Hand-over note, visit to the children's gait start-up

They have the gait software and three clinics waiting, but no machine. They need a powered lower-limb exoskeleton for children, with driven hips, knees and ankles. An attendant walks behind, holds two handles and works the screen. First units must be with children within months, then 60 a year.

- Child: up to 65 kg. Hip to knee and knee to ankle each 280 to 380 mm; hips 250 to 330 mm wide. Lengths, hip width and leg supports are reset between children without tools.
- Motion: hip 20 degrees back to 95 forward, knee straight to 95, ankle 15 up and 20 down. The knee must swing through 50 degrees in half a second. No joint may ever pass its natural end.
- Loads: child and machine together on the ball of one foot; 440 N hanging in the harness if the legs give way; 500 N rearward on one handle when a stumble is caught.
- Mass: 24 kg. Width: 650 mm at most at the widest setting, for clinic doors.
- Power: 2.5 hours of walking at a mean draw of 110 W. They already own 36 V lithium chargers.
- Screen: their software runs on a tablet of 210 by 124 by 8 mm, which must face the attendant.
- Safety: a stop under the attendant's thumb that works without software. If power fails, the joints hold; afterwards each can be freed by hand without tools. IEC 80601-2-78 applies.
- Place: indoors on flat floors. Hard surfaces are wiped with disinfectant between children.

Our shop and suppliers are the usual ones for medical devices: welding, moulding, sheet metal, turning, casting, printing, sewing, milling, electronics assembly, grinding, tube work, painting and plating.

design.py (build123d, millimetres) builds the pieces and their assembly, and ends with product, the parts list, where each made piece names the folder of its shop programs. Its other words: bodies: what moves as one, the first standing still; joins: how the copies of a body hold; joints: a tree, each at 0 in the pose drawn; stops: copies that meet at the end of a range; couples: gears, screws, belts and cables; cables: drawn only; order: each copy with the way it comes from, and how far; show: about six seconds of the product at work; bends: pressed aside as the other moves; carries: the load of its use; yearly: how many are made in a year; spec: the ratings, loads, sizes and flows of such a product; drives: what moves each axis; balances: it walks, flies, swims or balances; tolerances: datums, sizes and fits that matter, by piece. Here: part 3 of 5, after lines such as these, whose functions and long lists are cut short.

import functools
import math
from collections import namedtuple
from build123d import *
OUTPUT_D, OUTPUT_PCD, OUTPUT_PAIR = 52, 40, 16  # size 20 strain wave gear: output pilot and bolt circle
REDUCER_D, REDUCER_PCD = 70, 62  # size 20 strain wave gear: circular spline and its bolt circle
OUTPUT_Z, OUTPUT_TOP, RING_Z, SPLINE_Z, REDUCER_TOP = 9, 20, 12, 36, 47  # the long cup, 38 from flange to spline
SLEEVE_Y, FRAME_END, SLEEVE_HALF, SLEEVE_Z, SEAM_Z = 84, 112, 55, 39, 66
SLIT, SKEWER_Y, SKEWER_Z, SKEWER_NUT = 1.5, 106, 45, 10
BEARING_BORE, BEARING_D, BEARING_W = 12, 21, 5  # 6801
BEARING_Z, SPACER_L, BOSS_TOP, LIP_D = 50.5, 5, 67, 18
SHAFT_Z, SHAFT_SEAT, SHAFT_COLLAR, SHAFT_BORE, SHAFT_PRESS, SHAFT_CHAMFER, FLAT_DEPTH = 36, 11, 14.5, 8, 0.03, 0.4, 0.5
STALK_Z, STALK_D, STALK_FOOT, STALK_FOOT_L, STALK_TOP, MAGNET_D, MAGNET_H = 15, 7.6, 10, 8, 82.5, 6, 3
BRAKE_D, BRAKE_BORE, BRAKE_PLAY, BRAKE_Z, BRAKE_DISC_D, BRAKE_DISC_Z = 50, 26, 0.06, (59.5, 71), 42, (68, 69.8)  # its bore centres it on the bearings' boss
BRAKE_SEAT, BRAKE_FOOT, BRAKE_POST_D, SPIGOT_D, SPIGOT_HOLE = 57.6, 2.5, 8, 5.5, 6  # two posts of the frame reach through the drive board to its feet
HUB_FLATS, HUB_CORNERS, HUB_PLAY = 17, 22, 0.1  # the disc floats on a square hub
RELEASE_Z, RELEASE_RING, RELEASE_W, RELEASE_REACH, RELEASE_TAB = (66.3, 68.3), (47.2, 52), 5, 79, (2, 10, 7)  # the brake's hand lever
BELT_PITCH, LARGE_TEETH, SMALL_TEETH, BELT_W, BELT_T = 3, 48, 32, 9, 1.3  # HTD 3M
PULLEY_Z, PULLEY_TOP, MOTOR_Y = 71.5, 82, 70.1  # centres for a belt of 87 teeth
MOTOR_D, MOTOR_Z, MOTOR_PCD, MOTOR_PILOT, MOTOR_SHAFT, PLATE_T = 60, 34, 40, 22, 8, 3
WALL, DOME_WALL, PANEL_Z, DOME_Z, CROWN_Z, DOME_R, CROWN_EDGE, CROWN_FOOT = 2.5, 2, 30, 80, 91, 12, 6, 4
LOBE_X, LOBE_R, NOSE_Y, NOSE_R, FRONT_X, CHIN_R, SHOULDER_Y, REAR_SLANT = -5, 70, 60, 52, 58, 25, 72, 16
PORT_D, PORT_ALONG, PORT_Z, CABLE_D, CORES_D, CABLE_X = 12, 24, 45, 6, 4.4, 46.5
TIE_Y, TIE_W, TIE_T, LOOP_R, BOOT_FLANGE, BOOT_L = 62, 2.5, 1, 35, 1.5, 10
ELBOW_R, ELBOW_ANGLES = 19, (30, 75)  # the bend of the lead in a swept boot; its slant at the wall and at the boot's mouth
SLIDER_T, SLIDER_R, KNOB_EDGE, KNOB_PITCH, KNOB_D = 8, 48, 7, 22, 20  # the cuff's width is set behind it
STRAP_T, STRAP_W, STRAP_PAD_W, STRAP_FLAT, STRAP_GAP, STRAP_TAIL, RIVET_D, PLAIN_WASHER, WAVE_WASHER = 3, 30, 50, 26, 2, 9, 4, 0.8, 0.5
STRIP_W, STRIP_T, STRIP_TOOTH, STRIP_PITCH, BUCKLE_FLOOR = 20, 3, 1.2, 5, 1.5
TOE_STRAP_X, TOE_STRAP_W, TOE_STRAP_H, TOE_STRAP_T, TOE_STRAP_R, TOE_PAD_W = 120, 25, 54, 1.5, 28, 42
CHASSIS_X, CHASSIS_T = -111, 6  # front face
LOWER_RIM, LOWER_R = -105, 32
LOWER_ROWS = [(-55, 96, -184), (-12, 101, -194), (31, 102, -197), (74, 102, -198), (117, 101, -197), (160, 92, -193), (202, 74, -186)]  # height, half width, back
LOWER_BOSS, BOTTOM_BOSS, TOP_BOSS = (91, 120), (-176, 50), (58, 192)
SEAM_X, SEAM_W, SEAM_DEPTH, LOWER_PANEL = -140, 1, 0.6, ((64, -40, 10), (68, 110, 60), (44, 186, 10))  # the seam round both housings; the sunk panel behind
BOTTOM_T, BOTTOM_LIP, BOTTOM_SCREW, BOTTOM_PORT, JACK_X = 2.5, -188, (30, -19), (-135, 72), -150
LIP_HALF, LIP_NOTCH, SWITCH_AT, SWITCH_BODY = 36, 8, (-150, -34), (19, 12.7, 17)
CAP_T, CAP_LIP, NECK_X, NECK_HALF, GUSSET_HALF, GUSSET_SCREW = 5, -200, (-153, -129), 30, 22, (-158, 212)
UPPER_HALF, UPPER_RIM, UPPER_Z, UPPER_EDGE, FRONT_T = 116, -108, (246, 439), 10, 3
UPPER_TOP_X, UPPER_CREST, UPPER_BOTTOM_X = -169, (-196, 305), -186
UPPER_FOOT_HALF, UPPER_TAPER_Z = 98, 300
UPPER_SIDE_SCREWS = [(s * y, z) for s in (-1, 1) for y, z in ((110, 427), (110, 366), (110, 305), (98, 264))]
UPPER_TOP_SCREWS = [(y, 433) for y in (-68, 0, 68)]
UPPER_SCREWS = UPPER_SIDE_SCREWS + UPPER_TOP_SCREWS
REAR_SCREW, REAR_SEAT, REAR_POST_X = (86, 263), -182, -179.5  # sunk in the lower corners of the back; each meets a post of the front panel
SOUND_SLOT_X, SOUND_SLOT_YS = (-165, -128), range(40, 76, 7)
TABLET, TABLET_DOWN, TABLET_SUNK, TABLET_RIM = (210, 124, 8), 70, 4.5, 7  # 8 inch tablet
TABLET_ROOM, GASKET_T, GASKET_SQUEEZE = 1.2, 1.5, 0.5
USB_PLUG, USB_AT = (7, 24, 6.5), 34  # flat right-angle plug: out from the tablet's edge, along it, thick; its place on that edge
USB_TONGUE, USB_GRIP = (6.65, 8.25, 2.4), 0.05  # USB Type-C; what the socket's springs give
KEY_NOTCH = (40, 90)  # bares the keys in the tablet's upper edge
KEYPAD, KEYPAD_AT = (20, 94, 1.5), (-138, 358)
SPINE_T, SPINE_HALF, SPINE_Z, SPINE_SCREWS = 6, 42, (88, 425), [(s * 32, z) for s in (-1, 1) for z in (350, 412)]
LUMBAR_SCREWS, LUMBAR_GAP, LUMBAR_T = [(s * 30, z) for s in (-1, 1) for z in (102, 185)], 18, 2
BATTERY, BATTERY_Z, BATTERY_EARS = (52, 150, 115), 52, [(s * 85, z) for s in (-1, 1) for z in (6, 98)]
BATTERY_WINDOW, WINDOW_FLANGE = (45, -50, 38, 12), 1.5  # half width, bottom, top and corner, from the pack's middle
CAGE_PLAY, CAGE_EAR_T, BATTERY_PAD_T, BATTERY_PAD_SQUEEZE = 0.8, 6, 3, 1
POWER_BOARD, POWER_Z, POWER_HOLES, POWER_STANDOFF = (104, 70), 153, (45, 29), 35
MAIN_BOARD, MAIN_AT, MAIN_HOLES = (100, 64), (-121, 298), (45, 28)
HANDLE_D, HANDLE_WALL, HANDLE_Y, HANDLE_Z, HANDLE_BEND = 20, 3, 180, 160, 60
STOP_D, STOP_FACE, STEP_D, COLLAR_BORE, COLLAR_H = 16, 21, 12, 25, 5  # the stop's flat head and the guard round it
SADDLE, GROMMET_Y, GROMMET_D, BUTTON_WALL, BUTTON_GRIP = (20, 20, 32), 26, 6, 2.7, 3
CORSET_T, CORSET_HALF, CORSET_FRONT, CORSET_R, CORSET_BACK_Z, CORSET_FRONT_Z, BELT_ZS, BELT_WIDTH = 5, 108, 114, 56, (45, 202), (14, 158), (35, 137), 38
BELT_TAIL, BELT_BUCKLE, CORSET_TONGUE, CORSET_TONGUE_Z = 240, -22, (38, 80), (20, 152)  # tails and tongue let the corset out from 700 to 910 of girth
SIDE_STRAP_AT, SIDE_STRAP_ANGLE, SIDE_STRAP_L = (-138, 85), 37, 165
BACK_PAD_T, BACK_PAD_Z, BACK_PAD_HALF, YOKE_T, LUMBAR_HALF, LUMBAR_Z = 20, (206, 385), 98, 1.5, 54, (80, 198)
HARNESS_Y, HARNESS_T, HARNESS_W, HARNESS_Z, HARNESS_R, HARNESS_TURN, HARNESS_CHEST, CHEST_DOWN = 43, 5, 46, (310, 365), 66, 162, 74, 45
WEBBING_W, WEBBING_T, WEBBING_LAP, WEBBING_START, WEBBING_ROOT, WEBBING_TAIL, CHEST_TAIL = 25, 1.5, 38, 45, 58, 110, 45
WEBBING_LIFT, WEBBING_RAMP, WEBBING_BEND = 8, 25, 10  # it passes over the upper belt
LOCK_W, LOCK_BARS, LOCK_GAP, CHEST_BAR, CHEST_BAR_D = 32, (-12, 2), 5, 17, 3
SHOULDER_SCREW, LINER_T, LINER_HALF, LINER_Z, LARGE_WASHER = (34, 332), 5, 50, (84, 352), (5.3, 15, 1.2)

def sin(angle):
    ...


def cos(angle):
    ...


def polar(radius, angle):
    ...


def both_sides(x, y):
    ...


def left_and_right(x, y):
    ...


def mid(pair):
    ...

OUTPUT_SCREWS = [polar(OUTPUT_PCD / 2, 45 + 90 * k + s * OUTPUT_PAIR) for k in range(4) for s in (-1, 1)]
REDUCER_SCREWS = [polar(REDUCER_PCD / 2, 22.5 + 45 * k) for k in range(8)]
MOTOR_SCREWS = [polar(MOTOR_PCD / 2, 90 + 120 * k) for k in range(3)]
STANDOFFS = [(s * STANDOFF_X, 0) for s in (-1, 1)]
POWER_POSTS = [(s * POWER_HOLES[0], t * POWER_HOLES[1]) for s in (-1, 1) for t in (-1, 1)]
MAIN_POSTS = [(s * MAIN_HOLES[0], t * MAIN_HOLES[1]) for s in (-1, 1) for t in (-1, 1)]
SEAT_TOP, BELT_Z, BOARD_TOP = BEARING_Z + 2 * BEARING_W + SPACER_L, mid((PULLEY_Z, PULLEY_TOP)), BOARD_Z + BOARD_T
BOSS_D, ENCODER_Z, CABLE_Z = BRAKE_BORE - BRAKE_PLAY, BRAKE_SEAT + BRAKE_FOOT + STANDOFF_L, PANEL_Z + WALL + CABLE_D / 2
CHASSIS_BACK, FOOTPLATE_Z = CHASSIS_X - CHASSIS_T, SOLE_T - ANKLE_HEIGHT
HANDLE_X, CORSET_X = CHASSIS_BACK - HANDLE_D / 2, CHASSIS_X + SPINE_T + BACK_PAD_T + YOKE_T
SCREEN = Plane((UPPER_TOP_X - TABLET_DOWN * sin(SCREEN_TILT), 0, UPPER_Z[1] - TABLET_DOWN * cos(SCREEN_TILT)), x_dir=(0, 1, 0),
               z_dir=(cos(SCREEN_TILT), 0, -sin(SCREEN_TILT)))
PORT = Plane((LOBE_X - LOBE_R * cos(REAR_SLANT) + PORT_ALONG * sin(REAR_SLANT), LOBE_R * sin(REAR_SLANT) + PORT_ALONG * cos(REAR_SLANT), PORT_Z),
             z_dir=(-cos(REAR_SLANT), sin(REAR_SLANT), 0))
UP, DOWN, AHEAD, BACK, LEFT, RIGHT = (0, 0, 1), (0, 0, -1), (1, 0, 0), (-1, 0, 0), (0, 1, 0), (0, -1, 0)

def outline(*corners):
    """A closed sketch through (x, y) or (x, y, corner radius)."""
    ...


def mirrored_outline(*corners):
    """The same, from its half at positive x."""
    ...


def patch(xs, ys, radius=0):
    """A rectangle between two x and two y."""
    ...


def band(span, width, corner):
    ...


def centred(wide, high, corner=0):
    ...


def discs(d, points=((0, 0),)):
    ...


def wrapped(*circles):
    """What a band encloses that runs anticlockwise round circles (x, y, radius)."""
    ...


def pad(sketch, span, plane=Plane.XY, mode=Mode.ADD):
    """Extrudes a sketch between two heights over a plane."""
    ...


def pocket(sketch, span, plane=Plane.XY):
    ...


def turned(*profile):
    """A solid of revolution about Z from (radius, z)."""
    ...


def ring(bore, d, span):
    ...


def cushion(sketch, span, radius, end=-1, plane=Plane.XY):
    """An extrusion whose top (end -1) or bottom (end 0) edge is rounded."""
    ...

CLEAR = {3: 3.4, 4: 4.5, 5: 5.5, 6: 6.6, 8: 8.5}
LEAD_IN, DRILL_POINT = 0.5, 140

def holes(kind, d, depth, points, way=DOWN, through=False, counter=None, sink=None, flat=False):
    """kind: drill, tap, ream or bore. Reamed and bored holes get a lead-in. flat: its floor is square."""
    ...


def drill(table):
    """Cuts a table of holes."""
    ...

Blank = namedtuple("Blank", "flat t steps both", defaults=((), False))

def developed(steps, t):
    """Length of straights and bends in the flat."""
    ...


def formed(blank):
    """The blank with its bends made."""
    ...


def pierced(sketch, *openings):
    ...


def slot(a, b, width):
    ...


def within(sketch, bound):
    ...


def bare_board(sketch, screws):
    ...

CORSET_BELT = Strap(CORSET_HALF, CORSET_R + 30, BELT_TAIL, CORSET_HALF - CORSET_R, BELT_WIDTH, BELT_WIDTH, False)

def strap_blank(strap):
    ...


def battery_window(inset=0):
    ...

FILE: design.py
def make_top_cap():
    """Lid of the lower housing; its neck leads the cables to the upper one."""
    z, half, back = LOWER_ROWS[-1]
    top = z + CAP_T
    with BuildPart() as cap:
        add(cushion(outline((CHASSIS_X - 0.5, -half - 1, 3), (CHASSIS_X - 0.5, half + 1, 3), (CAP_LIP, half + 1, LOWER_R + 8),
                            (CAP_LIP, -half - 1, LOWER_R + 8)), (z, top), 2.5))
        pad(outline((CAP_LIP + 6, top), (NECK_X[0] + 4, top), (NECK_X[0] + 4, top + 24), (NECK_X[0] - 12, top + 7, 30)), (-GUSSET_HALF, GUSSET_HALF), Plane.XZ)
        for s in (-1, 1):
            pocket(discs(2.3, [GUSSET_SCREW]), (s * GUSSET_HALF, s * (GUSSET_HALF - 11)), Plane.XZ)
        pad(patch(NECK_X, (-NECK_HALF, NECK_HALF), 8), (top, UPPER_Z[0] + 5))
        pocket(patch((NECK_X[0] + 3, NECK_X[1] - 3), (3 - NECK_HALF, NECK_HALF - 3), 5), (z, UPPER_Z[0] + 5))
        for y, height in both_sides(*TOP_BOSS):  # screw bosses
            pad(outline((y - 4.5, height - 4.5, 4), (y + 4.5, height - 4.5, 4), (y + 4.5, z), (y - 4.5, z)), (CHASSIS_BACK - 14, CHASSIS_BACK), Plane.YZ)
        pocket(discs(2.8, both_sides(*TOP_BOSS)), (CHASSIS_BACK - 12, CHASSIS_BACK), Plane.YZ)
    return cap.part


def upper_front(inset=0, corner=0):
    """The upper housing from the front: it narrows toward the neck."""
    with BuildSketch() as front:
        add(mirrored_outline((UPPER_FOOT_HALF, UPPER_Z[0], corner), (UPPER_HALF, UPPER_TAPER_Z, 40), (UPPER_HALF, UPPER_Z[1], corner)))
        if inset:
            offset(amount=-inset)
    return front.sketch


def upper_body(inset):
    """The upper housing's wedge, with rounded sides, carried on past its rim."""
    corners = [(UPPER_RIM + 40, UPPER_Z[0], 12), (UPPER_RIM + 40, UPPER_Z[1], 12), (UPPER_TOP_X, UPPER_Z[1], 12), (*UPPER_CREST, 30),
               (UPPER_BOTTOM_X, UPPER_Z[0], 12)]
    with BuildSketch() as side:
        add(outline(*corners))
        if inset:
            offset(amount=-inset)
    with BuildPart() as body:
        pad(side.sketch, (-UPPER_HALF, UPPER_HALF), Plane.XZ)
        pad(upper_front(inset), (UPPER_CREST[0], 0), Plane.YZ, Mode.INTERSECT)
        rims = [edge for face in body.faces() if abs(face.normal_at().Y) < 0.01 for edge in face.edges() if abs(edge.center().Y) > 1]
        fillet(rims, UPPER_EDGE - inset)
    return body.part


CHANNEL_HALF, GASKET_Z = SPINE_HALF + 0.5, TABLET_SUNK + GASKET_SQUEEZE - GASKET_T
KEYPAD_SHAPE = ((KEYPAD_AT[0], KEYPAD_AT[1] - (KEYPAD[1] - KEYPAD[0]) / 2), (KEYPAD_AT[0], KEYPAD_AT[1] + (KEYPAD[1] - KEYPAD[0]) / 2))


def make_upper_housing():
    """Frames the tablet in its sloping back, with the keypad on its right. It draws off rearward."""
    wide, high, thick = TABLET
    with BuildPart() as inside:  # seat of the tablet, screw bosses and backing of the keypad
        pad(patch((-UPPER_HALF, UPPER_HALF), (-high / 2 - 4, TABLET_DOWN)), (0, TABLET_SUNK + 3), SCREEN)
        for screws, across, up in ((UPPER_SIDE_SCREWS, 10, 0), (UPPER_TOP_SCREWS, 0, 10)):
            for y, z in screws:
                pad(slot((y, z), (y + math.copysign(across, y), z + up), 8), (UPPER_RIM - 14, UPPER_RIM), Plane.YZ)
        pad(slot(*KEYPAD_SHAPE, KEYPAD[0] + 6), (UPPER_HALF - 4, UPPER_HALF), Plane.XZ)
        pad(discs(11, both_sides(*REAR_SCREW)), (UPPER_CREST[0], REAR_POST_X), Plane.YZ)
        pad(patch((KEY_NOTCH[0] - WALL, KEY_NOTCH[1] + WALL), (high / 2, TABLET_DOWN + 6)), (0, TABLET_SUNK + thick + WALL), SCREEN)
    with BuildPart() as room:
        add(upper_body(WALL))
        add(inside.part, mode=Mode.SUBTRACT)
    with BuildPart() as seam:
        pad(patch((-150, 150), (UPPER_Z[0] + UPPER_EDGE, 500)), (SEAM_X - SEAM_W / 2, SEAM_X + SEAM_W / 2), Plane.YZ)
        add(upper_body(SEAM_DEPTH), mode=Mode.SUBTRACT)
    with BuildPart() as housing:
        add(upper_body(0))
        add(seam.part, mode=Mode.SUBTRACT)
        add(room.part, mode=Mode.SUBTRACT)
        pocket(patch((UPPER_RIM, 0), (0, 500)), (-150, 150), Plane.XZ)
        pocket(centred(wide + 2 * TABLET_ROOM, high + 2 * TABLET_ROOM, 6), (GASKET_Z, TABLET_SUNK + thick + WALL), SCREEN)
        pocket(Pos(0, USB_AT) * band((-wide / 2 - USB_PLUG[0] - 0.5, -wide / 2), USB_PLUG[1] + 2, 0), (TABLET_SUNK + 0.3, TABLET_SUNK + thick), SCREEN)
        pocket(patch(KEY_NOTCH, (high / 2 - 1, TABLET_DOWN + 12), 3), (-1, TABLET_SUNK + thick), SCREEN)
        pocket(centred(wide - 2 * TABLET_RIM, high - 2 * TABLET_RIM, 3), (-1, TABLET_SUNK), SCREEN)
        pocket(slot(*KEYPAD_SHAPE, KEYPAD[0] + 0.6), (UPPER_HALF - KEYPAD[2], UPPER_HALF), Plane.XZ)
        pocket(discs(8, KEYPAD_SHAPE[:1]), (UPPER_HALF - 5, UPPER_HALF), Plane.XZ)
        pocket(discs(2.3, UPPER_SCREWS), (UPPER_RIM - 11, UPPER_RIM), Plane.YZ)
        drill(holes("drill", 3.3, REAR_POST_X - UPPER_CREST[0], [(UPPER_CREST[0], y, z) for y, z in both_sides(*REAR_SCREW)], AHEAD, True,
                    counter=(6.6, REAR_SEAT - UPPER_CREST[0])))
        pocket(patch((NECK_X[0] - 0.5, 0), (-NECK_HALF - 0.5, NECK_HALF + 0.5), 8.5), (UPPER_Z[0], UPPER_Z[0] + WALL))
        pocket(patch((CHASSIS_X - FRONT_T - 0.3, UPPER_RIM), (-CHANNEL_HALF - FRONT_T - 0.3, CHANNEL_HALF + FRONT_T + 0.3)), (UPPER_Z[0], UPPER_Z[0] + WALL))
        for y in (s * y for s in (-1, 1) for y in SOUND_SLOT_YS):
            pocket(slot((SOUND_SLOT_X[0], y), (SOUND_SLOT_X[1], y), 3), (UPPER_Z[0], UPPER_Z[0] + WALL))
    return housing.part


def tablet_gasket_blank():
    """Beds the tablet's glass; adhesive on both faces"""
    wide, high, _ = TABLET
    return Blank(pierced(centred(wide, high, 7), centred(wide - 2 * TABLET_RIM, high - 2 * TABLET_RIM, 3)), GASKET_T)


def make_tablet_gasket():
    return formed(tablet_gasket_blank())


MAIN_SCREWS = [(y, MAIN_AT[1] + z) for y, z in MAIN_POSTS]
INSERT_L = 8


def make_front_panel():
    """Closes the upper housing, holds the tablet in its seat, and has a channel for the spine."""
    face = UPPER_RIM + FRONT_T
    with BuildPart() as panel:
        add(cushion(upper_front(corner=UPPER_EDGE), (UPPER_RIM, face), 1.5, plane=Plane.YZ))
        pad(discs(10, [(y, z) for y in (-80, 80) for z in (345, 410)]), (UPPER_CREST[0], UPPER_RIM), Plane.YZ)  # props behind the tablet
        pocket(centred(300, 300), (-40, TABLET_SUNK + TABLET[2]), SCREEN)
        pad(patch((-CHANNEL_HALF - FRONT_T, CHANNEL_HALF + FRONT_T), (UPPER_Z[0], SPINE_Z[1] + 0.5 + FRONT_T)), (CHASSIS_X - FRONT_T, UPPER_RIM), Plane.YZ)
        pad(patch((NECK_X[1] + 0.5, CHASSIS_X), (-NECK_HALF, NECK_HALF)), (UPPER_Z[0], UPPER_Z[0] + WALL))  # fills the neck's slot in the housing
        pad(discs(13, SPINE_SCREWS), (CHASSIS_X - INSERT_L - 4, UPPER_RIM), Plane.YZ)
        pad(discs(7, MAIN_SCREWS), (MAIN_AT[0], UPPER_RIM), Plane.YZ)
        pad(discs(8, both_sides(*REAR_SCREW)), (REAR_POST_X, UPPER_RIM), Plane.YZ)
        pocket(discs(2.3, both_sides(*REAR_SCREW)), (REAR_POST_X, REAR_POST_X + 9), Plane.YZ)
        pocket(patch((-CHANNEL_HALF, CHANNEL_HALF), (UPPER_Z[0], SPINE_Z[1] + 0.5)), (CHASSIS_X, face), Plane.YZ)
        pocket(discs(6, SPINE_SCREWS), (CHASSIS_X - INSERT_L - 2, CHASSIS_X), Plane.YZ)
        pocket(discs(2.3, MAIN_SCREWS), (MAIN_AT[0], MAIN_AT[0] + 8.5), Plane.YZ)
        pocket(discs(3.3, UPPER_SCREWS), (UPPER_RIM, face), Plane.YZ)
    return panel.part


CAGE_DEPTH = WINDOW_FLANGE + BATTERY[0] + BATTERY_PAD_T - BATTERY_PAD_SQUEEZE


def make_window_cover():
    """Fills the chassis' window under the corset; the battery presses on its flange. Z points rearward."""
    with BuildPart() as cover:
        pad(centred(*BATTERY[1:], 6), (0, WINDOW_FLANGE))
        pad(battery_window(0.4), (0.5 - CHASSIS_T, 0))
        pocket(battery_window(2.4), (2.5 - CHASSIS_T, WINDOW_FLANGE))
    return cover.part


def make_battery_cage():
    """Holds the pack against the chassis. Z points rearward"""
    _, wide, high = BATTERY
    room, ears = (wide + 2 * CAGE_PLAY, high + 2 * CAGE_PLAY), [(y, z - BATTERY_Z) for y, z in BATTERY_EARS]
    with BuildPart() as cage:
        add(cushion(centred(room[0] + 2 * WALL, room[1] + 2 * WALL, 6), (0, CAGE_DEPTH + WALL), 3))
        for y, z in ears:
            pad(slot((y, z), (y / 2, z), 12), (0, CAGE_EAR_T))
        pocket(centred(*room, 6 - WALL), (0, CAGE_DEPTH))
        pocket(centred(wide - 40, high - 40, 10), (CAGE_DEPTH, CAGE_DEPTH + WALL))
        for s in (-1, 1):
            pocket(patch((s * 8, s * (wide / 2 - 7)), (8, CAGE_DEPTH - 6), 5), (-high, high), Plane.XZ)
        pocket(discs(CLEAR[4], ears), (0, CAGE_EAR_T))
    return cage.part


def battery_pad_blank():
    _, wide, high = BATTERY
    return Blank(pierced(centred(wide - 10, high - 10, 4), centred(wide - 40, high - 40, 10)), BATTERY_PAD_T)


def make_battery_pad():
    return formed(battery_pad_blank())


def make_power_board():
    return bare_board(centred(*POWER_BOARD, 3), POWER_POSTS)


def make_main_board():
    return bare_board(centred(*MAIN_BOARD, 3), MAIN_POSTS)


# ================================================================ harness
def corset_blank():
    """High at the back, lower at the front, where its flaps meet under two belts."""
    turn, across = (90, CORSET_R - CORSET_T), CORSET_HALF - CORSET_R
    steps = (across, turn, CORSET_FRONT - CORSET_X - 2 * CORSET_R, turn, across - STRAP_GAP)
    side, front, end = (developed(steps[:k], CORSET_T) for k in (2, 3, 5))
    edge = [(side + 6, CORSET_BACK_Z[0], 12), (side + 36, CORSET_FRONT_Z[0], 20), (end, CORSET_FRONT_Z[0], 16), (end, CORSET_FRONT_Z[1], 16),
            (front - 12, CORSET_FRONT_Z[1], 16), (side + 40, CORSET_BACK_Z[1], 24)]
    return Blank(pierced(mirrored_outline(*edge), discs(CLEAR[5], LUMBAR_SCREWS)), CORSET_T, steps, True)


def make_corset():
    return formed(corset_blank())


def corset_tongue_blank():
    """Sewn inside one flap, it runs on under the other, and covers the belly when they part"""
    (low, high), (sewn, side) = CORSET_TONGUE_Z, CORSET_TONGUE
    steps = (sewn + CORSET_HALF - CORSET_R, (90, CORSET_R - CORSET_T - STRAP_T), side)
    turn, end = developed(steps[:2], STRAP_T), developed(steps, STRAP_T)
    return Blank(outline((0, low, 12), (turn + 8, low, 20), (end, CORSET_BACK_Z[0] + 3, 16), (end, high, 16), (0, high, 12)), STRAP_T, steps)


def make_corset_tongue():
    return formed(corset_tongue_blank())


def corset_belt_blank():
    return strap_blank(CORSET_BELT)


def make_corset_belt():
    return formed(corset_belt_blank())


def side_strap_blank():
    """Stays the corset's side from the pelvic cheek."""
    return Blank(pierced(band((-STRAP_TAIL, SIDE_STRAP_L), WEBBING_W, 4), discs(CLEAR[4])), TOE_STRAP_T)


def make_side_strap():
    return formed(side_strap_blank())


HARNESS_SCREWS = LUMBAR_SCREWS + both_sides(*SHOULDER_SCREW)
BACK_PAD_EDGE = [(BACK_PAD_HALF - 18, BACK_PAD_Z[0], 14), (BACK_PAD_HALF, BACK_PAD_Z[0] + 70, 60), (BACK_PAD_HALF, BACK_PAD_Z[1] - 30, 30),
                 (BACK_PAD_HALF - 22, BACK_PAD_Z[1], 14), (20, BACK_PAD_Z[1], 8), (12, BACK_PAD_Z[1] - 16, 8)]


def yoke_blank():
    """Faces the back pad and ties the shoulder straps to the corset."""
    return Blank(pierced(mirrored_outline((LUMBAR_HALF, LUMBAR_Z[0], 14), *BACK_PAD_EDGE), discs(CLEAR[5], HARNESS_SCREWS)), YOKE_T)


def make_yoke():
    return formed(yoke_blank())


def back_pad_blank():
    return Blank(pierced(mirrored_outline(*BACK_PAD_EDGE), discs(16, both_sides(*SHOULDER_SCREW))), BACK_PAD_T)


def make_back_pad():
    return formed(back_pad_blank())


def back_liner_blank():
    """Keeps the child's back off the harness screws, which lie sunk in its holes"""
    return Blank(pierced(patch((-LINER_HALF, LINER_HALF), LINER_Z, 12), discs(LARGE_WASHER[1] + 2, HARNESS_SCREWS)), LINER_T)


def make_back_liner():
    return formed(back_liner_blank())


HARNESS_SLOPE, HARNESS_REACH = 180 - HARNESS_TURN, HARNESS_R + HARNESS_T
LOCK_DOWN = HARNESS_CHEST + LOCK_GAP - LOCK_BARS[0]  # from the end of the shoulder's curve


def over_shoulder(angle, radius):
    """A point of the shoulder's curve, so many degrees from the back."""
    return Vector(CORSET_X + HARNESS_REACH - radius * cos(angle), 0, HARNESS_Z[1] + radius * sin(angle))


def webbing_blank(steps):
    return Blank(band((0, developed(steps, WEBBING_T)), WEBBING_W, 2), WEBBING_T, steps)


def shoulder_strap_blank():
    """Padded, from the yoke over the shoulder to its ladder lock. One hole serves the right side, one the left."""
    steps = (HARNESS_Z[1] - HARNESS_Z[0], (HARNESS_TURN, HARNESS_R), HARNESS_CHEST)
    screws = discs(CLEAR[5], left_and_right(SHOULDER_SCREW[1] - HARNESS_Z[0], HARNESS_Y - SHOULDER_SCREW[0]))
    return Blank(pierced(band((0, developed(steps, HARNESS_T)), HARNESS_W, 8), screws), HARNESS_T, steps)


def make_shoulder_strap():
    return formed(shoulder_strap_blank())


def shoulder_webbing_blank():
    """Stitched along the padded strap; it goes round the lock's upper bar, and back under the pad."""
    return webbing_blank((LOCK_GAP, (HARNESS_TURN - WEBBING_START, HARNESS_REACH), HARNESS_CHEST + LOCK_GAP, (180, HARNESS_T / 2), LOCK_GAP + WEBBING_LAP))


def make_shoulder_webbing():
    return formed(shoulder_webbing_blank())


def harness_webbing_blank():
    """From the corset up through the ladder lock, and down as a tail. It takes up 180 and lets out 90: shoulders from 320 to 460 above the hips."""
    bends, knee = 2 * WEBBING_BEND + WEBBING_T, WEBBING_BEND * math.tan(math.radians(HARNESS_SLOPE / 2))
    ramp, chest = (WEBBING_LIFT - bends * (1 - cos(WEBBING_RAMP))) / sin(WEBBING_RAMP), over_shoulder(HARNESS_TURN, HARNESS_R - WEBBING_T)
    slope = (CORSET_FRONT + WEBBING_LIFT - chest.X) / sin(HARNESS_SLOPE)
    plumb = chest.Z - slope * cos(HARNESS_SLOPE) - WEBBING_ROOT - WEBBING_LAP - bends * sin(WEBBING_RAMP) - ramp * cos(WEBBING_RAMP)
    return webbing_blank((WEBBING_LAP, (WEBBING_RAMP, WEBBING_BEND), ramp, (-WEBBING_RAMP, WEBBING_BEND), plumb - knee, (-HARNESS_SLOPE, WEBBING_BEND),
                    slope - knee - LOCK_DOWN - LOCK_BARS[1], (180, HARNESS_T / 2), WEBBING_TAIL))


def make_harness_webbing():
    return formed(harness_webbing_blank())


def chest_strap_blank():
    """From a shoulder strap round one bar of the buckle, and back as a tail."""
    return webbing_blank((HARNESS_Y + WEBBING_W / 2 - CHEST_BAR, (180, CHEST_BAR_D / 2), CHEST_TAIL))


def make_chest_strap():
    return formed(chest_strap_blank())


# ================================================================ bought parts, to their catalogue sizes
KEY = {3: 2.5, 4: 3, 5: 4, 6: 5, 8: 6}


def hexagon(across):
    with BuildSketch() as sketch:
        RegularPolygon(across / 2, 6, major_radius=False)
    return sketch.sketch


def screw(d, length, head, key, top):
    """A screw from its head's profile; it bears on z = 0."""
    with BuildPart() as body:
        add(turned((0, -length), (0.38 * d, -length), (d / 2, 0.12 * d - length), *head, (0, top)))
        pocket(hexagon(key), (top - 0.45 * d, top))
    return body.part


@functools.cache
def cap_screw(d, length):
    r = {3: 5.5, 4: 7, 5: 8.5, 6: 10}[d] / 2
    return screw(d, length, [(d / 2, 0), (r, 0), (r, 0.9 * d), (r - 0.09 * d, d)], KEY[d], d)


@functools.cache
def button_screw(d, length):
    r, high = {3: 5.7, 4: 7.6, 5: 9.5, 8: 14}[d] / 2, 0.55 * d
    return screw(d, length, [(d / 2, 0), (r, 0), (r, 0.15 * high), (0.91 * r, 0.4 * high), (0.41 * r, high)], KEY[d] * 0.75, high)


@functools.cache
def flat_screw(d, length):
    return screw(d, length, [(d / 2, -0.62 * d), (1.12 * d, 0)], KEY[d] * 0.75, 0)


@functools.cache
def set_screw(d, length):
    return screw(d, length, [(d / 2, 0)], d / 2, 0)


@functools.cache
def tapping_screw(d, length):
    r, high = 0.95 * d, 0.83 * d
    with BuildPart() as body:
        add(turned((0, -length), (0.1 * d, -length), (d / 2, 0.8 * d - length), (d / 2, 0), (r, 0), (r, 0.58 * high), (0.65 * r, high), (0, high)))
        for sizes in ((d, 0.7), (0.7, d)):
            pocket(centred(*sizes), (0.45 * high, high))
    return body.part


def standoff(d, length, stud):
    with BuildPart() as body:
        pad(hexagon({3: 5.5, 5: 8}[d]), (0, length))
        pad(discs(d), (-stud, 0))
        pocket(discs(d), (length - 2.4 * d, length))
    return body.part


def rivet(grip):
    r = RIVET_D / 2
    return turned((0, 2.4), (r, 1.8), (1.75 * r, 0), (r, 0), (r, -grip), (1.75 * r, -grip), (r, -grip - 1.8), (0, -grip - 2.4))


def dowel(d, length):
    c = d / 10
    return turned((0, 0), (d / 2 - c, 0), (d / 2, c), (d / 2, length - c), (d / 2 - c, length), (0, length))


def circlip(bore, d, t):
    with BuildPart() as body:
        add(ring(bore, d, (0, t)))
        pocket(patch((0, d), (-2, 2)), (0, t))
    return body.part


RACEWAY = [(0, RING_Z + 1.5), (-2.5, mid((RING_Z, OUTPUT_TOP))), (0, OUTPUT_TOP - 1.5)]


def make_output_ring():
    """Inner ring of the crossed roller bearing: the reducer's output."""
    r = OUTPUT_D / 2
    with BuildPart() as body:
        add(turned((11, OUTPUT_Z), (r, OUTPUT_Z), *[(r + dr, z) for dr, z in RACEWAY], (r, OUTPUT_TOP), (11, OUTPUT_TOP)))
        pocket(discs(5, OUTPUT_SCREWS), (OUTPUT_Z, OUTPUT_TOP))
    return body.part


def make_outer_ring():
    r = OUTPUT_D / 2 + 0.05
    return turned((r, RING_Z), (REDUCER_D / 2 - 0.5, RING_Z), (REDUCER_D / 2, RING_Z + 0.5), (REDUCER_D / 2, SPLINE_Z), (r, SPLINE_Z),
                  *[(r + dr, z) for dr, z in reversed(RACEWAY)])

def make_circular_spline():
    with BuildPart() as body:
        add(ring(51.2, REDUCER_D, (SPLINE_Z, REDUCER_TOP)))
        pocket(discs(4, REDUCER_SCREWS), (SPLINE_Z, REDUCER_TOP))
    return body.part


def make_flexspline():
    bore, top = STALK_FOOT / 2, REDUCER_TOP - 1
    return turned((bore, STALK_Z), (11, STALK_Z), (11, OUTPUT_TOP), (25.5, OUTPUT_TOP), (25.5, top), (24.9, top), (24.9, OUTPUT_TOP + 0.8),
                  (11, OUTPUT_TOP + 0.8), (11, OUTPUT_TOP + 3), (bore, OUTPUT_TOP + 3))


def make_wave_generator():
    bore, top = SHAFT_SEAT / 2, REDUCER_TOP - 1
    return turned((bore, SHAFT_Z), (9, SHAFT_Z), (9, top - 6), (18, top - 6), (18, top - 8), (24.8, top - 8), (24.8, top), (18, top), (18, top - 2), (9, top - 2),
                  (9, REDUCER_TOP), (bore, REDUCER_TOP))


def make_brake_stator():
    """Coil, sprung armature and pressure plate. Its bore goes over the frame's boss, and its two feet stand on the frame's posts."""
    bore, r, (low, high) = BRAKE_BORE / 2, BRAKE_D / 2, BRAKE_Z
    room, faces = BRAKE_DISC_D / 2 + 1, (BRAKE_DISC_Z[0] - 0.1, BRAKE_DISC_Z[1] + 0.1)
    with BuildPart() as body:
        pad(slot(*STANDOFFS, 7), (low, BRAKE_SEAT + BRAKE_FOOT))
        pad(discs(7, STANDOFFS), (BRAKE_SEAT, low))
        pocket(discs(BRAKE_D - 1), BRAKE_Z)
        pocket(discs(CLEAR[3], STANDOFFS), (BRAKE_SEAT, high))
        add(turned((bore + LEAD_IN, low), (r, low), (r, high), (bore, high), (bore, faces[1]), (room, faces[1]), (room, faces[0]), (bore, faces[0]),
                   (bore, low + LEAD_IN)))
        add(ring(RELEASE_RING[0] - 0.2, RELEASE_RING[1], (RELEASE_Z[0] - 0.1, RELEASE_Z[1] + 0.1)), mode=Mode.SUBTRACT)
    return body.part


def make_brake_hub():
    """Lies on the shaft's flat, between the upper bearing and the pulley."""
    journal, square = BEARING_BORE / 2, (BOSS_TOP + 0.5, PULLEY_Z)
    with BuildPart() as body:
        add(ring(BEARING_BORE, SHAFT_COLLAR, (SEAT_TOP, square[0])))
        pad(within(centred(HUB_FLATS, HUB_FLATS), discs(HUB_CORNERS)), square)
        pocket(within(discs(BEARING_BORE), patch((-journal, journal), (FLAT_DEPTH - journal, journal))), square)
    return body.part


def make_brake_disc():
    """Slides on its hub, and so finds its own place between the plates."""
    with BuildPart() as body:
        pad(pierced(discs(BRAKE_DISC_D), centred(HUB_FLATS + HUB_PLAY, HUB_FLATS + HUB_PLAY)), BRAKE_DISC_Z)
    return body.part


def make_brake_lever():
    """Turns a ramp ring that lifts the armature, and latches at both ends; the ramps aren't drawn"""
    thick, wide, high = RELEASE_TAB
    with BuildPart() as body:
        pad(discs(RELEASE_RING[1]), RELEASE_Z)
        pad(band((0, RELEASE_REACH), RELEASE_W, 0), RELEASE_Z)
        pad(band((RELEASE_REACH - thick, RELEASE_REACH), wide, 0.8), (RELEASE_Z[1] - high, RELEASE_Z[1]))
        pocket(discs(RELEASE_RING[0]), RELEASE_Z)
    return body.part


def make_motor_stator():
    bore = MOTOR_SHAFT / 2 + 0.03
    with BuildPart() as body:
        add(turned((bore, MOTOR_Z + 3.1), (10, MOTOR_Z + 3.1), (10, MOTOR_Z + 5), (25, MOTOR_Z + 5), (25, SEAM_Z - 7), (MOTOR_D / 2, SEAM_Z - 7),
                   (MOTOR_D / 2, SEAM_Z), (MOTOR_PILOT / 2, SEAM_Z), (MOTOR_PILOT / 2, SEAM_Z + 2), (bore, SEAM_Z + 2)))
        pocket(discs(3, MOTOR_SCREWS), (SEAM_Z - 6.5, SEAM_Z))
    return body.part


def make_motor_rotor():
    r = MOTOR_SHAFT / 2
    with BuildPart() as body:
        add(turned((0, MOTOR_Z), (MOTOR_D / 2 - 1, MOTOR_Z), (MOTOR_D / 2, MOTOR_Z + 1), (MOTOR_D / 2, SEAM_Z - 8), (25.5, SEAM_Z - 8), (25.5, MOTOR_Z + 3),
                   (r, MOTOR_Z + 3), (r, PULLEY_TOP), (0, PULLEY_TOP)))
        pocket(patch((-r, r), (r - FLAT_DEPTH, r)), (PULLEY_Z, PULLEY_TOP))
    return body.part


def pulley_radius(teeth):
    return teeth * BELT_PITCH / (2 * math.pi) - 0.38


def pulley(teeth, bore, way, flanges):
    r = pulley_radius(teeth)
    with BuildPart() as body:
        pad(pierced(discs(2 * r), discs(1.9, [polar(r - 0.3, 360 * (k + 0.5) / teeth) for k in range(teeth)])), (PULLEY_Z, PULLEY_TOP))
        for z in (PULLEY_Z, PULLEY_TOP) if flanges else ():
            pad(discs(2 * r + 5), (z - 0.5, z + 0.5))
        pocket(discs(bore), (PULLEY_Z - 1, PULLEY_TOP + 1))
        pocket(discs(4), (0, r), Plane((0, 0, BELT_Z), z_dir=way))
    return body.part


def make_belt():
    loop = lambda more: wrapped((0, 0, pulley_radius(LARGE_TEETH) + more), (0, MOTOR_Y, pulley_radius(SMALL_TEETH) + more))
    with BuildPart() as body:
        pad(pierced(loop(BELT_T), loop(0)), (BELT_Z - BELT_W / 2, BELT_Z + BELT_W / 2))
    return body.part


WASHER_T = 3


def cam_lever(stud):
    """Shut, with its handle along X; the stud runs through the thrust washer."""
    with BuildPart() as body:
        pad(outline((0, 14), (8, 19.5, 6), (34, 17, 60), (66, 9, 1.5), (65, 5.5, 1.5), (33, 12, 60), (8, 12)), (-7, 7), Plane.XZ)
        pad(discs(17, [(0, WASHER_T + 8.4)]), (-7.2, 7.2), Plane.XZ)
        pocket(centred(30, 30), (-5, WASHER_T))
        pad(discs(5), (-stud, WASHER_T + 2))
    return body.part


def make_skewer_nut():
    with BuildPart() as body:
        add(turned((2.5, 0), (6, 0), (6, 2), (8, 3), (8, SKEWER_NUT - 1), (7, SKEWER_NUT), (2.5, SKEWER_NUT)))
        pocket(discs(2.4, [polar(8.5, 30 * k) for k in range(12)]), (2, SKEWER_NUT))
    return body.part


def make_lock_nut():
    with BuildPart() as body:
        pad(hexagon(8), (0, 4.7))
        pad(discs(7.2), (4.7, 6.2))
        pocket(discs(5), (0, 6.2))
    return body.part


def boot_collar():
    """The part of a boot that snaps into the wall, whose outer face is z = 0."""
    r, inner = PORT_D / 2, -WALL - BOOT_FLANGE
    return turned((0, inner), (r + 0.5, inner), (r + 1.5, -WALL), (r, -WALL), (r, 0), (r + 2, 0), (r + 2, BOOT_FLANGE), (0, BOOT_FLANGE))


def make_cable_boot():
    with BuildPart() as body:
        add(boot_collar())
        add(turned((0, 0), (PORT_D / 2, 0), (CABLE_D / 2 + 1, BOOT_L), (0, BOOT_L)))
        pocket(discs(CABLE_D), (-BOOT_L, BOOT_L))
    return body.part


ELBOW_CENTRE = Vector(1 + ELBOW_R * cos(ELBOW_ANGLES[0]), 0, -ELBOW_R * sin(ELBOW_ANGLES[0]))


def elbow_section(angle):
    """Across the lead in a swept boot, where it slants by that angle from Z toward X."""
    return Plane(ELBOW_CENTRE + Vector(-cos(angle), 0, sin(angle)) * ELBOW_R, z_dir=(sin(angle), 0, cos(angle)))


def make_elbow_boot():
    """The lead passes the wall at a slant, with its jacket, and is swept on toward X."""
    (start, end), axis = ELBOW_ANGLES, Axis(ELBOW_CENTRE, LEFT)
    with BuildPart() as body:
        revolve(elbow_section(start - 10) * discs(CABLE_D + 3), axis, end - start + 10)
        pocket(discs(3 * PORT_D), (-BOOT_L, 0))
        add(boot_collar())
        revolve(elbow_section(0) * discs(CABLE_D), axis, 90, mode=Mode.SUBTRACT)
    return body.part


def make_cable_tie():
    """Round the cable and the panel's floor, from whose underside Z runs."""
    r, middle = CABLE_D / 2, CABLE_Z - PANEL_Z
    loop = lambda more: outline((-r - more, -more, more), (r + more, -more, more), (r + more, middle + r + more, r + more - 0.1),
                                (-r - more, middle + r + more, r + more - 0.1))
    with BuildPart() as body:
        pad(pierced(loop(TIE_T), loop(0)), (-TIE_W / 2, TIE_W / 2), Plane.XZ)
        pad(centred(4.5, 4.5, 0.5), (middle + r + TIE_T / 2, middle + r + 4.5))
    return body.part


CLIP_AT = (12, CABLE_D / 2 + 1)


def make_cable_clip():
    with BuildPart() as body:
        pad(patch((-5, CLIP_AT[0]), (-5, 5)), (0, 1))
        pad(discs(CABLE_D + 2, [(CLIP_AT[0], CLIP_AT[1] + 0.2)]), (-5, 5), Plane.XZ)
        pocket(discs(CABLE_D, [(CLIP_AT[0], CLIP_AT[1] + 0.2)]), (-5, 5), Plane.XZ)
        pocket(discs(CLEAR[4]), (0, 1))
    return body.part


def make_ratchet_buckle():
    """X runs along the strap, Z away from it."""
    with BuildPart() as body:
        pad(outline((3, 0), (28, 0), (36, 6, 3), (42, 12, 1.5), (22, 13, 8), (3, 10, 4)), (-15, 15), Plane.XZ)
        pocket(patch((0, 50), (-10.3, 10.3)), (1.5, 5))
        pocket(patch((12, 24), (-11, 11), 2), (8, 14))
    return body.part


def toothed_strip(strap):
    """Fixed at the shell's other side, and toothed all the way round its corner, so that the strap can be drawn in that far. A belt's long tail lies on the belt."""
    radius, start = strap.half - strap.flat, (-strap.half, -strap.reach - STRAP_TAIL)
    with BuildLine() as face:
        Line(start, (-strap.half, BUCKLE_FLOOR - radius))
        CenterArc((-strap.flat, BUCKLE_FLOOR - radius), radius, 180, -90)
        Line((-strap.flat, BUCKLE_FLOOR), (strap.tail if strap.riveted else strap.flat, BUCKLE_FLOOR))
        if not strap.riveted:
            turn = CenterArc((strap.flat, -STRAP_T - radius), radius + STRAP_T + BUCKLE_FLOOR, 90, -90)
            Line(turn @ 1, turn @ 1 - Vector(0, strap.tail - strap.flat - turn.length))
    path = face.wires()[0]
    over = lambda along, out: path @ (along / path.length) + (path % (along / path.length)).rotate(Axis.Z, 90) * out
    crests = range(2 * STRAP_TAIL, int(path.length) - STRIP_PITCH, STRIP_PITCH)
    teeth = [p for along in crests for p in (over(along, STRIP_T), over(along + 0.5, STRIP_T - STRIP_TOOTH))]
    with BuildSketch() as section:
        with BuildLine():
            add(path)
            Polyline(start, over(0, STRIP_T), *teeth, over(path.length, STRIP_T - STRIP_TOOTH), path @ 1)
        make_face()
    with BuildPart() as body:
        pad(section.sketch, (-STRIP_W / 2, STRIP_W / 2), Plane.XZ)
        if strap.riveted:
            pocket(discs(RIVET_D + 0.2, [(0, -strap.reach)]), (-strap.half - STRIP_T, -strap.half), Plane.YZ)
    return body.part


def make_knurled_screw():
    with BuildPart() as body:
        add(turned((0, -16), (1.9, -16), (2.5, -15.4), (2.5, 0), (KNOB_D / 2, 0), (KNOB_D / 2, 6), (0, 6)))
        pocket(discs(1.6, [polar(KNOB_D / 2 + 0.3, 20 * k) for k in range(18)]), (0, 6))
    return body.part


def usb_section(less=0):
    _, wide, thick = USB_TONGUE
    return slot(*both_sides((wide - thick) / 2, 0), thick - less)


def make_usb_plug():
    with BuildPart() as body:
        pad(band((-USB_PLUG[0], 0), USB_PLUG[1], 1.5), (-USB_PLUG[2] / 2, USB_PLUG[2] / 2))
        pad(usb_section(), (0, USB_TONGUE[0]), Plane.YZ)
    return body.part


def make_ladder_lock():
    """Two bars and a thumb tab, which pinches the tail. X runs down the strap, Z away from it."""
    r, room = HARNESS_T / 2, (-WEBBING_W / 2 - 0.5, WEBBING_W / 2 + 0.5)
    with BuildPart() as body:
        pad(outline((-16, -3, 2.5), (6, -3, 6), (20, 3.5, 1), (20, 7, 1), (6, 7, 10), (-16, 3, 2.5)), (-LOCK_W / 2, LOCK_W / 2), Plane.XZ)
        pocket(patch((-16, 20), room), (-3, r + WEBBING_T))
        pocket(patch((-16, 9), room), (-3, 7))
        pad(discs(2 * r, [(x, 0) for x in LOCK_BARS]), room, Plane.XZ)
    return body.part


def make_chest_buckle():
    """Each half has a bar for its webbing, and a lip that pinches the tail."""
    room = (-WEBBING_W / 2 - 0.5, WEBBING_W / 2 + 0.5)
    with BuildPart() as body:
        add(cushion(centred(2 * CHEST_BAR + 20, LOCK_W, 2.5), (-4, 5.5), 1.5))
        pocket(discs(16, left_and_right(0, LOCK_W / 2 + 3)), (-4, 5.5))
        pocket(centred(18, LOCK_W), (-2, 3))
        for s in (-1, 1):
            pocket(patch((s * (CHEST_BAR - 5), s * (CHEST_BAR + 5)), room), (-4, 5.5))
            pocket(patch((s * CHEST_BAR, s * (CHEST_BAR + 10)), room), (-4, CHEST_BAR_D / 2 + WEBBING_T))
        pad(discs(CHEST_BAR_D, both_sides(CHEST_BAR, 0)), room, Plane.XZ)
    return body.part


def make_battery():
    thick, wide, high = BATTERY
    with BuildPart() as body:
        add(cushion(centred(wide, high, 6), (0, thick), 4))
    return body.part


def make_tablet():
    with BuildPart() as body:
        pad(centred(*TABLET[:2], 7), (0, TABLET[2]))
        pocket(Pos(USB_AT, TABLET[2] / 2) * usb_section(USB_GRIP), (-TABLET[0] / 2, USB_TONGUE[0] - TABLET[0] / 2), Plane.YZ)
    return body.part


def make_keypad():
    with BuildPart() as body:
        pad(slot((0, (KEYPAD[0] - KEYPAD[1]) / 2), (0, (KEYPAD[1] - KEYPAD[0]) / 2), KEYPAD[0]), (0, KEYPAD[2]))
        for y in (-34, -14, 14, 34):
            add(cushion(discs(13, [(0, y)]), (KEYPAD[2], KEYPAD[2] + 1.2), 0.8))
        pad(discs(4), (KEYPAD[2], KEYPAD[2] + 0.8))
    return body.part


def push_button(d, *face):
    """face: its profile above the bezel. Two sprung arms snap behind the head's wall."""
    r = d / 2
    with BuildPart() as body:
        add(turned((0, -22), (r - 2, -22), (r - 2, -2), (r, -2), (r, 0), (face[0][0] + 1, 0), (face[0][0] + 1, face[0][1]), *face))
        pad(outline((r - 3, -17), (r - 0.3, -17), (r - 0.3, -8), (r + 0.6, -BUTTON_GRIP), (r - 1.2, -BUTTON_GRIP), (r - 1.2, -15), (r - 3, -15)), (-1.5, 1.5),
            Plane.XZ)
        mirror(about=Plane.YZ)
    return body.part


def make_stop_button():
    """Wide and flat, so that the thumb knows it; it stays in until it is pressed again."""
    return push_button(STOP_D, (STOP_FACE / 2, 1.5), (STOP_FACE / 2, COLLAR_H, 1), (0, COLLAR_H))


def make_step_button():
    return push_button(STEP_D, (STEP_D / 2, 1.5), (STEP_D / 2, COLLAR_H, 3.4), (0, COLLAR_H))


def make_grommet():
    r, wall = GROMMET_D / 2, HANDLE_WALL + 1
    return turned((1.6, -wall - 1), (r + 0.8, -wall - 1), (r + 0.8, -wall), (r, -wall), (r, 0), (r + 1.5, 0), (r + 1.5, 1.5), (1.6, 1.5))


def make_main_switch():
    """A rocker; two sprung arms snap behind the plate."""
    long, wide, deep = SWITCH_BODY
    end, grip = long / 2, BOTTOM_T + 0.2
    with BuildPart() as body:
        pad(centred(long + 2, 15, 1), (0, 2))
        pad(outline((-7, 2), (7, 2), (7, 5.5), (0, 3.2), (-7, 2.8)), (-5, 5), Plane.XZ)
        pad(centred(long, wide), (-2, 0))
        pad(centred(long - 4, wide), (-deep, 0))
        for s in (-1, 1):
            arm = ((end - 3, -14), (end - 0.3, -14), (end - 0.3, -8), (end + 0.6, -grip), (end - 1.2, -grip), (end - 1.2, -12), (end - 3, -12))
            pad(outline(*[(s * x, z) for x, z in arm]), (-3, 3), Plane.XZ)
    return body.part


def make_charging_socket():
    return turned((0, -13), (3.25, -13), (3.25, -8), (4, -8), (4, 0), (5, 0), (5, 2), (2.8, 2), (2.8, -7), (0, -7))


# ================================================================ where each copy goes, in the order of assembly
PLACES, BODIES, JOINS, ORDER = {}, {"trunk": []}, [], []
JOINTS, STOPS, BENDS, COUPLES, DRIVES, CABLES = [], [], [], [], [], []
HERE = Location()


def point(frame, at=(0, 0, 0)):
    return [round(v, 3) for v in (frame * Pos(*at)).position]


def heading(frame, way):
    return [round(v, 5) for v in (frame * Pos(*Vector(way).normalized())).position - frame.position]


def facing(at, way, x=None):
    """A place whose Z points that way."""
    return Plane(at, x_dir=x, z_dir=way).location


def copy(piece, body, place):
    PLACES.setdefault(piece, []).append(place)
    BODIES.setdefault(body, []).append(name := f"{piece}-{len(PLACES[piece])}")
    return name


class Bench:
    """A group that is built aside, step by step. Places and ways are in the frame given."""

    def __init__(self, name):
        self.name, self.steps = name, []

    def step(self, names, frame=HERE, way=UP, travel=60, **more):
        self.steps.append({"put": list(names), **more} if "in_place" in more or not self.steps else {"put": list(names), "from": heading(frame, way),
            "travel": travel, **more})
        return names

    def put(self, piece, body, frame, places=(HERE,), way=UP, travel=60, **more):
        return self.step([copy(piece, body, frame * place) for place in places], frame, way, travel, **more)

    def screws(self, piece, body, frame, points, way=UP, travel=45):
        """Screws whose heads bear at the points and look that way."""
        return self.put(piece, body, frame, [facing(p, way) for p in points], way, travel)

    def washered(self, piece, washer, thick, body, frame, points, way=UP, travel=45):
        """The same, on washers that lie at the points."""
        self.screws(washer, body, frame, points, way, travel)
        return self.screws(piece, body, frame, [Vector(p) + Vector(way) * thick for p in points], way, travel)

    def unit(self, parts, frame=HERE, way=UP, travel=60):
        """The parts (piece, body, place) of one bought unit."""
        return self.step([copy(*part) for part in parts], frame, way, travel)

    def take(self, other, frame=HERE, way=UP, travel=100):
        ORDER.append({"group": other.name, "steps": other.steps})
        self.step(["@" + other.name], frame, way, travel)


def join(how, one, *others):
    JOINS.extend([one, other, how] for other in others)


def cable(d, *through):
    """through: (body, frame, then pairs of a point and its direction)."""
    CABLES.append({"d": d, "finish": "black rubber",
                   "through": [[body, point(frame, at), heading(frame, way)] for body, frame, *path in through for at, way in path]})


def lever(bench, piece, body, frame, at, way, handle, travel=60):
    place = frame * facing(at, way, handle)
    return bench.unit([(piece, body, place), (piece + " washer", body, place)], frame, way, travel)


def rod_clamp(bench, body, frame, ahead, y, swing=0):
    """One skewer shuts both slits: its cam lever lies in front, the nut that sets it behind."""
    lever(bench, "Rod cam lever", body, frame, (ahead * SLEEVE_HALF, y, SKEWER_Z), (ahead, 0, 0), (0, -cos(swing), sin(swing)), 135)
    bench.screws("Skewer nut", body, frame, [(-ahead * SLEEVE_HALF, y, SKEWER_Z)], (-ahead, 0, 0), 20)


def port(ahead):
    """Where the cable passes a module's rear wall, and the way out."""
    return Vector(ahead * PORT.origin.X, PORT.origin.Y, PORT.origin.Z), Vector(ahead * PORT.z_dir.X, PORT.z_dir.Y, 0)


def boot(ahead, aim):
    """The place of a module's boot. aim: where an elbow points, in degrees from the narrow end toward outboard."""
    at, out = port(ahead)
    along = Vector(ahead * sin(REAR_SLANT), cos(REAR_SLANT), 0)
    return facing(at, out, along * cos(aim or 0) + Vector(UP) * sin(aim or 0))


BOOT_AIM = {"hip": 75, "knee": 130, "ankle": None}  # the ankle's boot is straight
Module = namedtuple("Module", "name bench body frame ahead aim housing pin brake")
# The motor gives 0.36 N m, and 0.85 at the drive's limit of 11.5 A; the belt 1.5:1. The gears pass 65% at 100:1 and 60% at 160:1.
# The ankle drive lifts child and robot, 875 N, on the ball of one foot: 118 N m. Its reducer is the high-torque one of the same size
Gearing = namedtuple("Gearing", "kind ratio rated peak speed")
GEARING = {"hip": Gearing("", 100, 34, 80, 160), "knee": Gearing("", 100, 34, 80, 180), "ankle": Gearing(", ankle", 160, 52, 120, 120)}
PLUG_Z = BOARD_TOP + 17  # where the cores leave a mated power plug
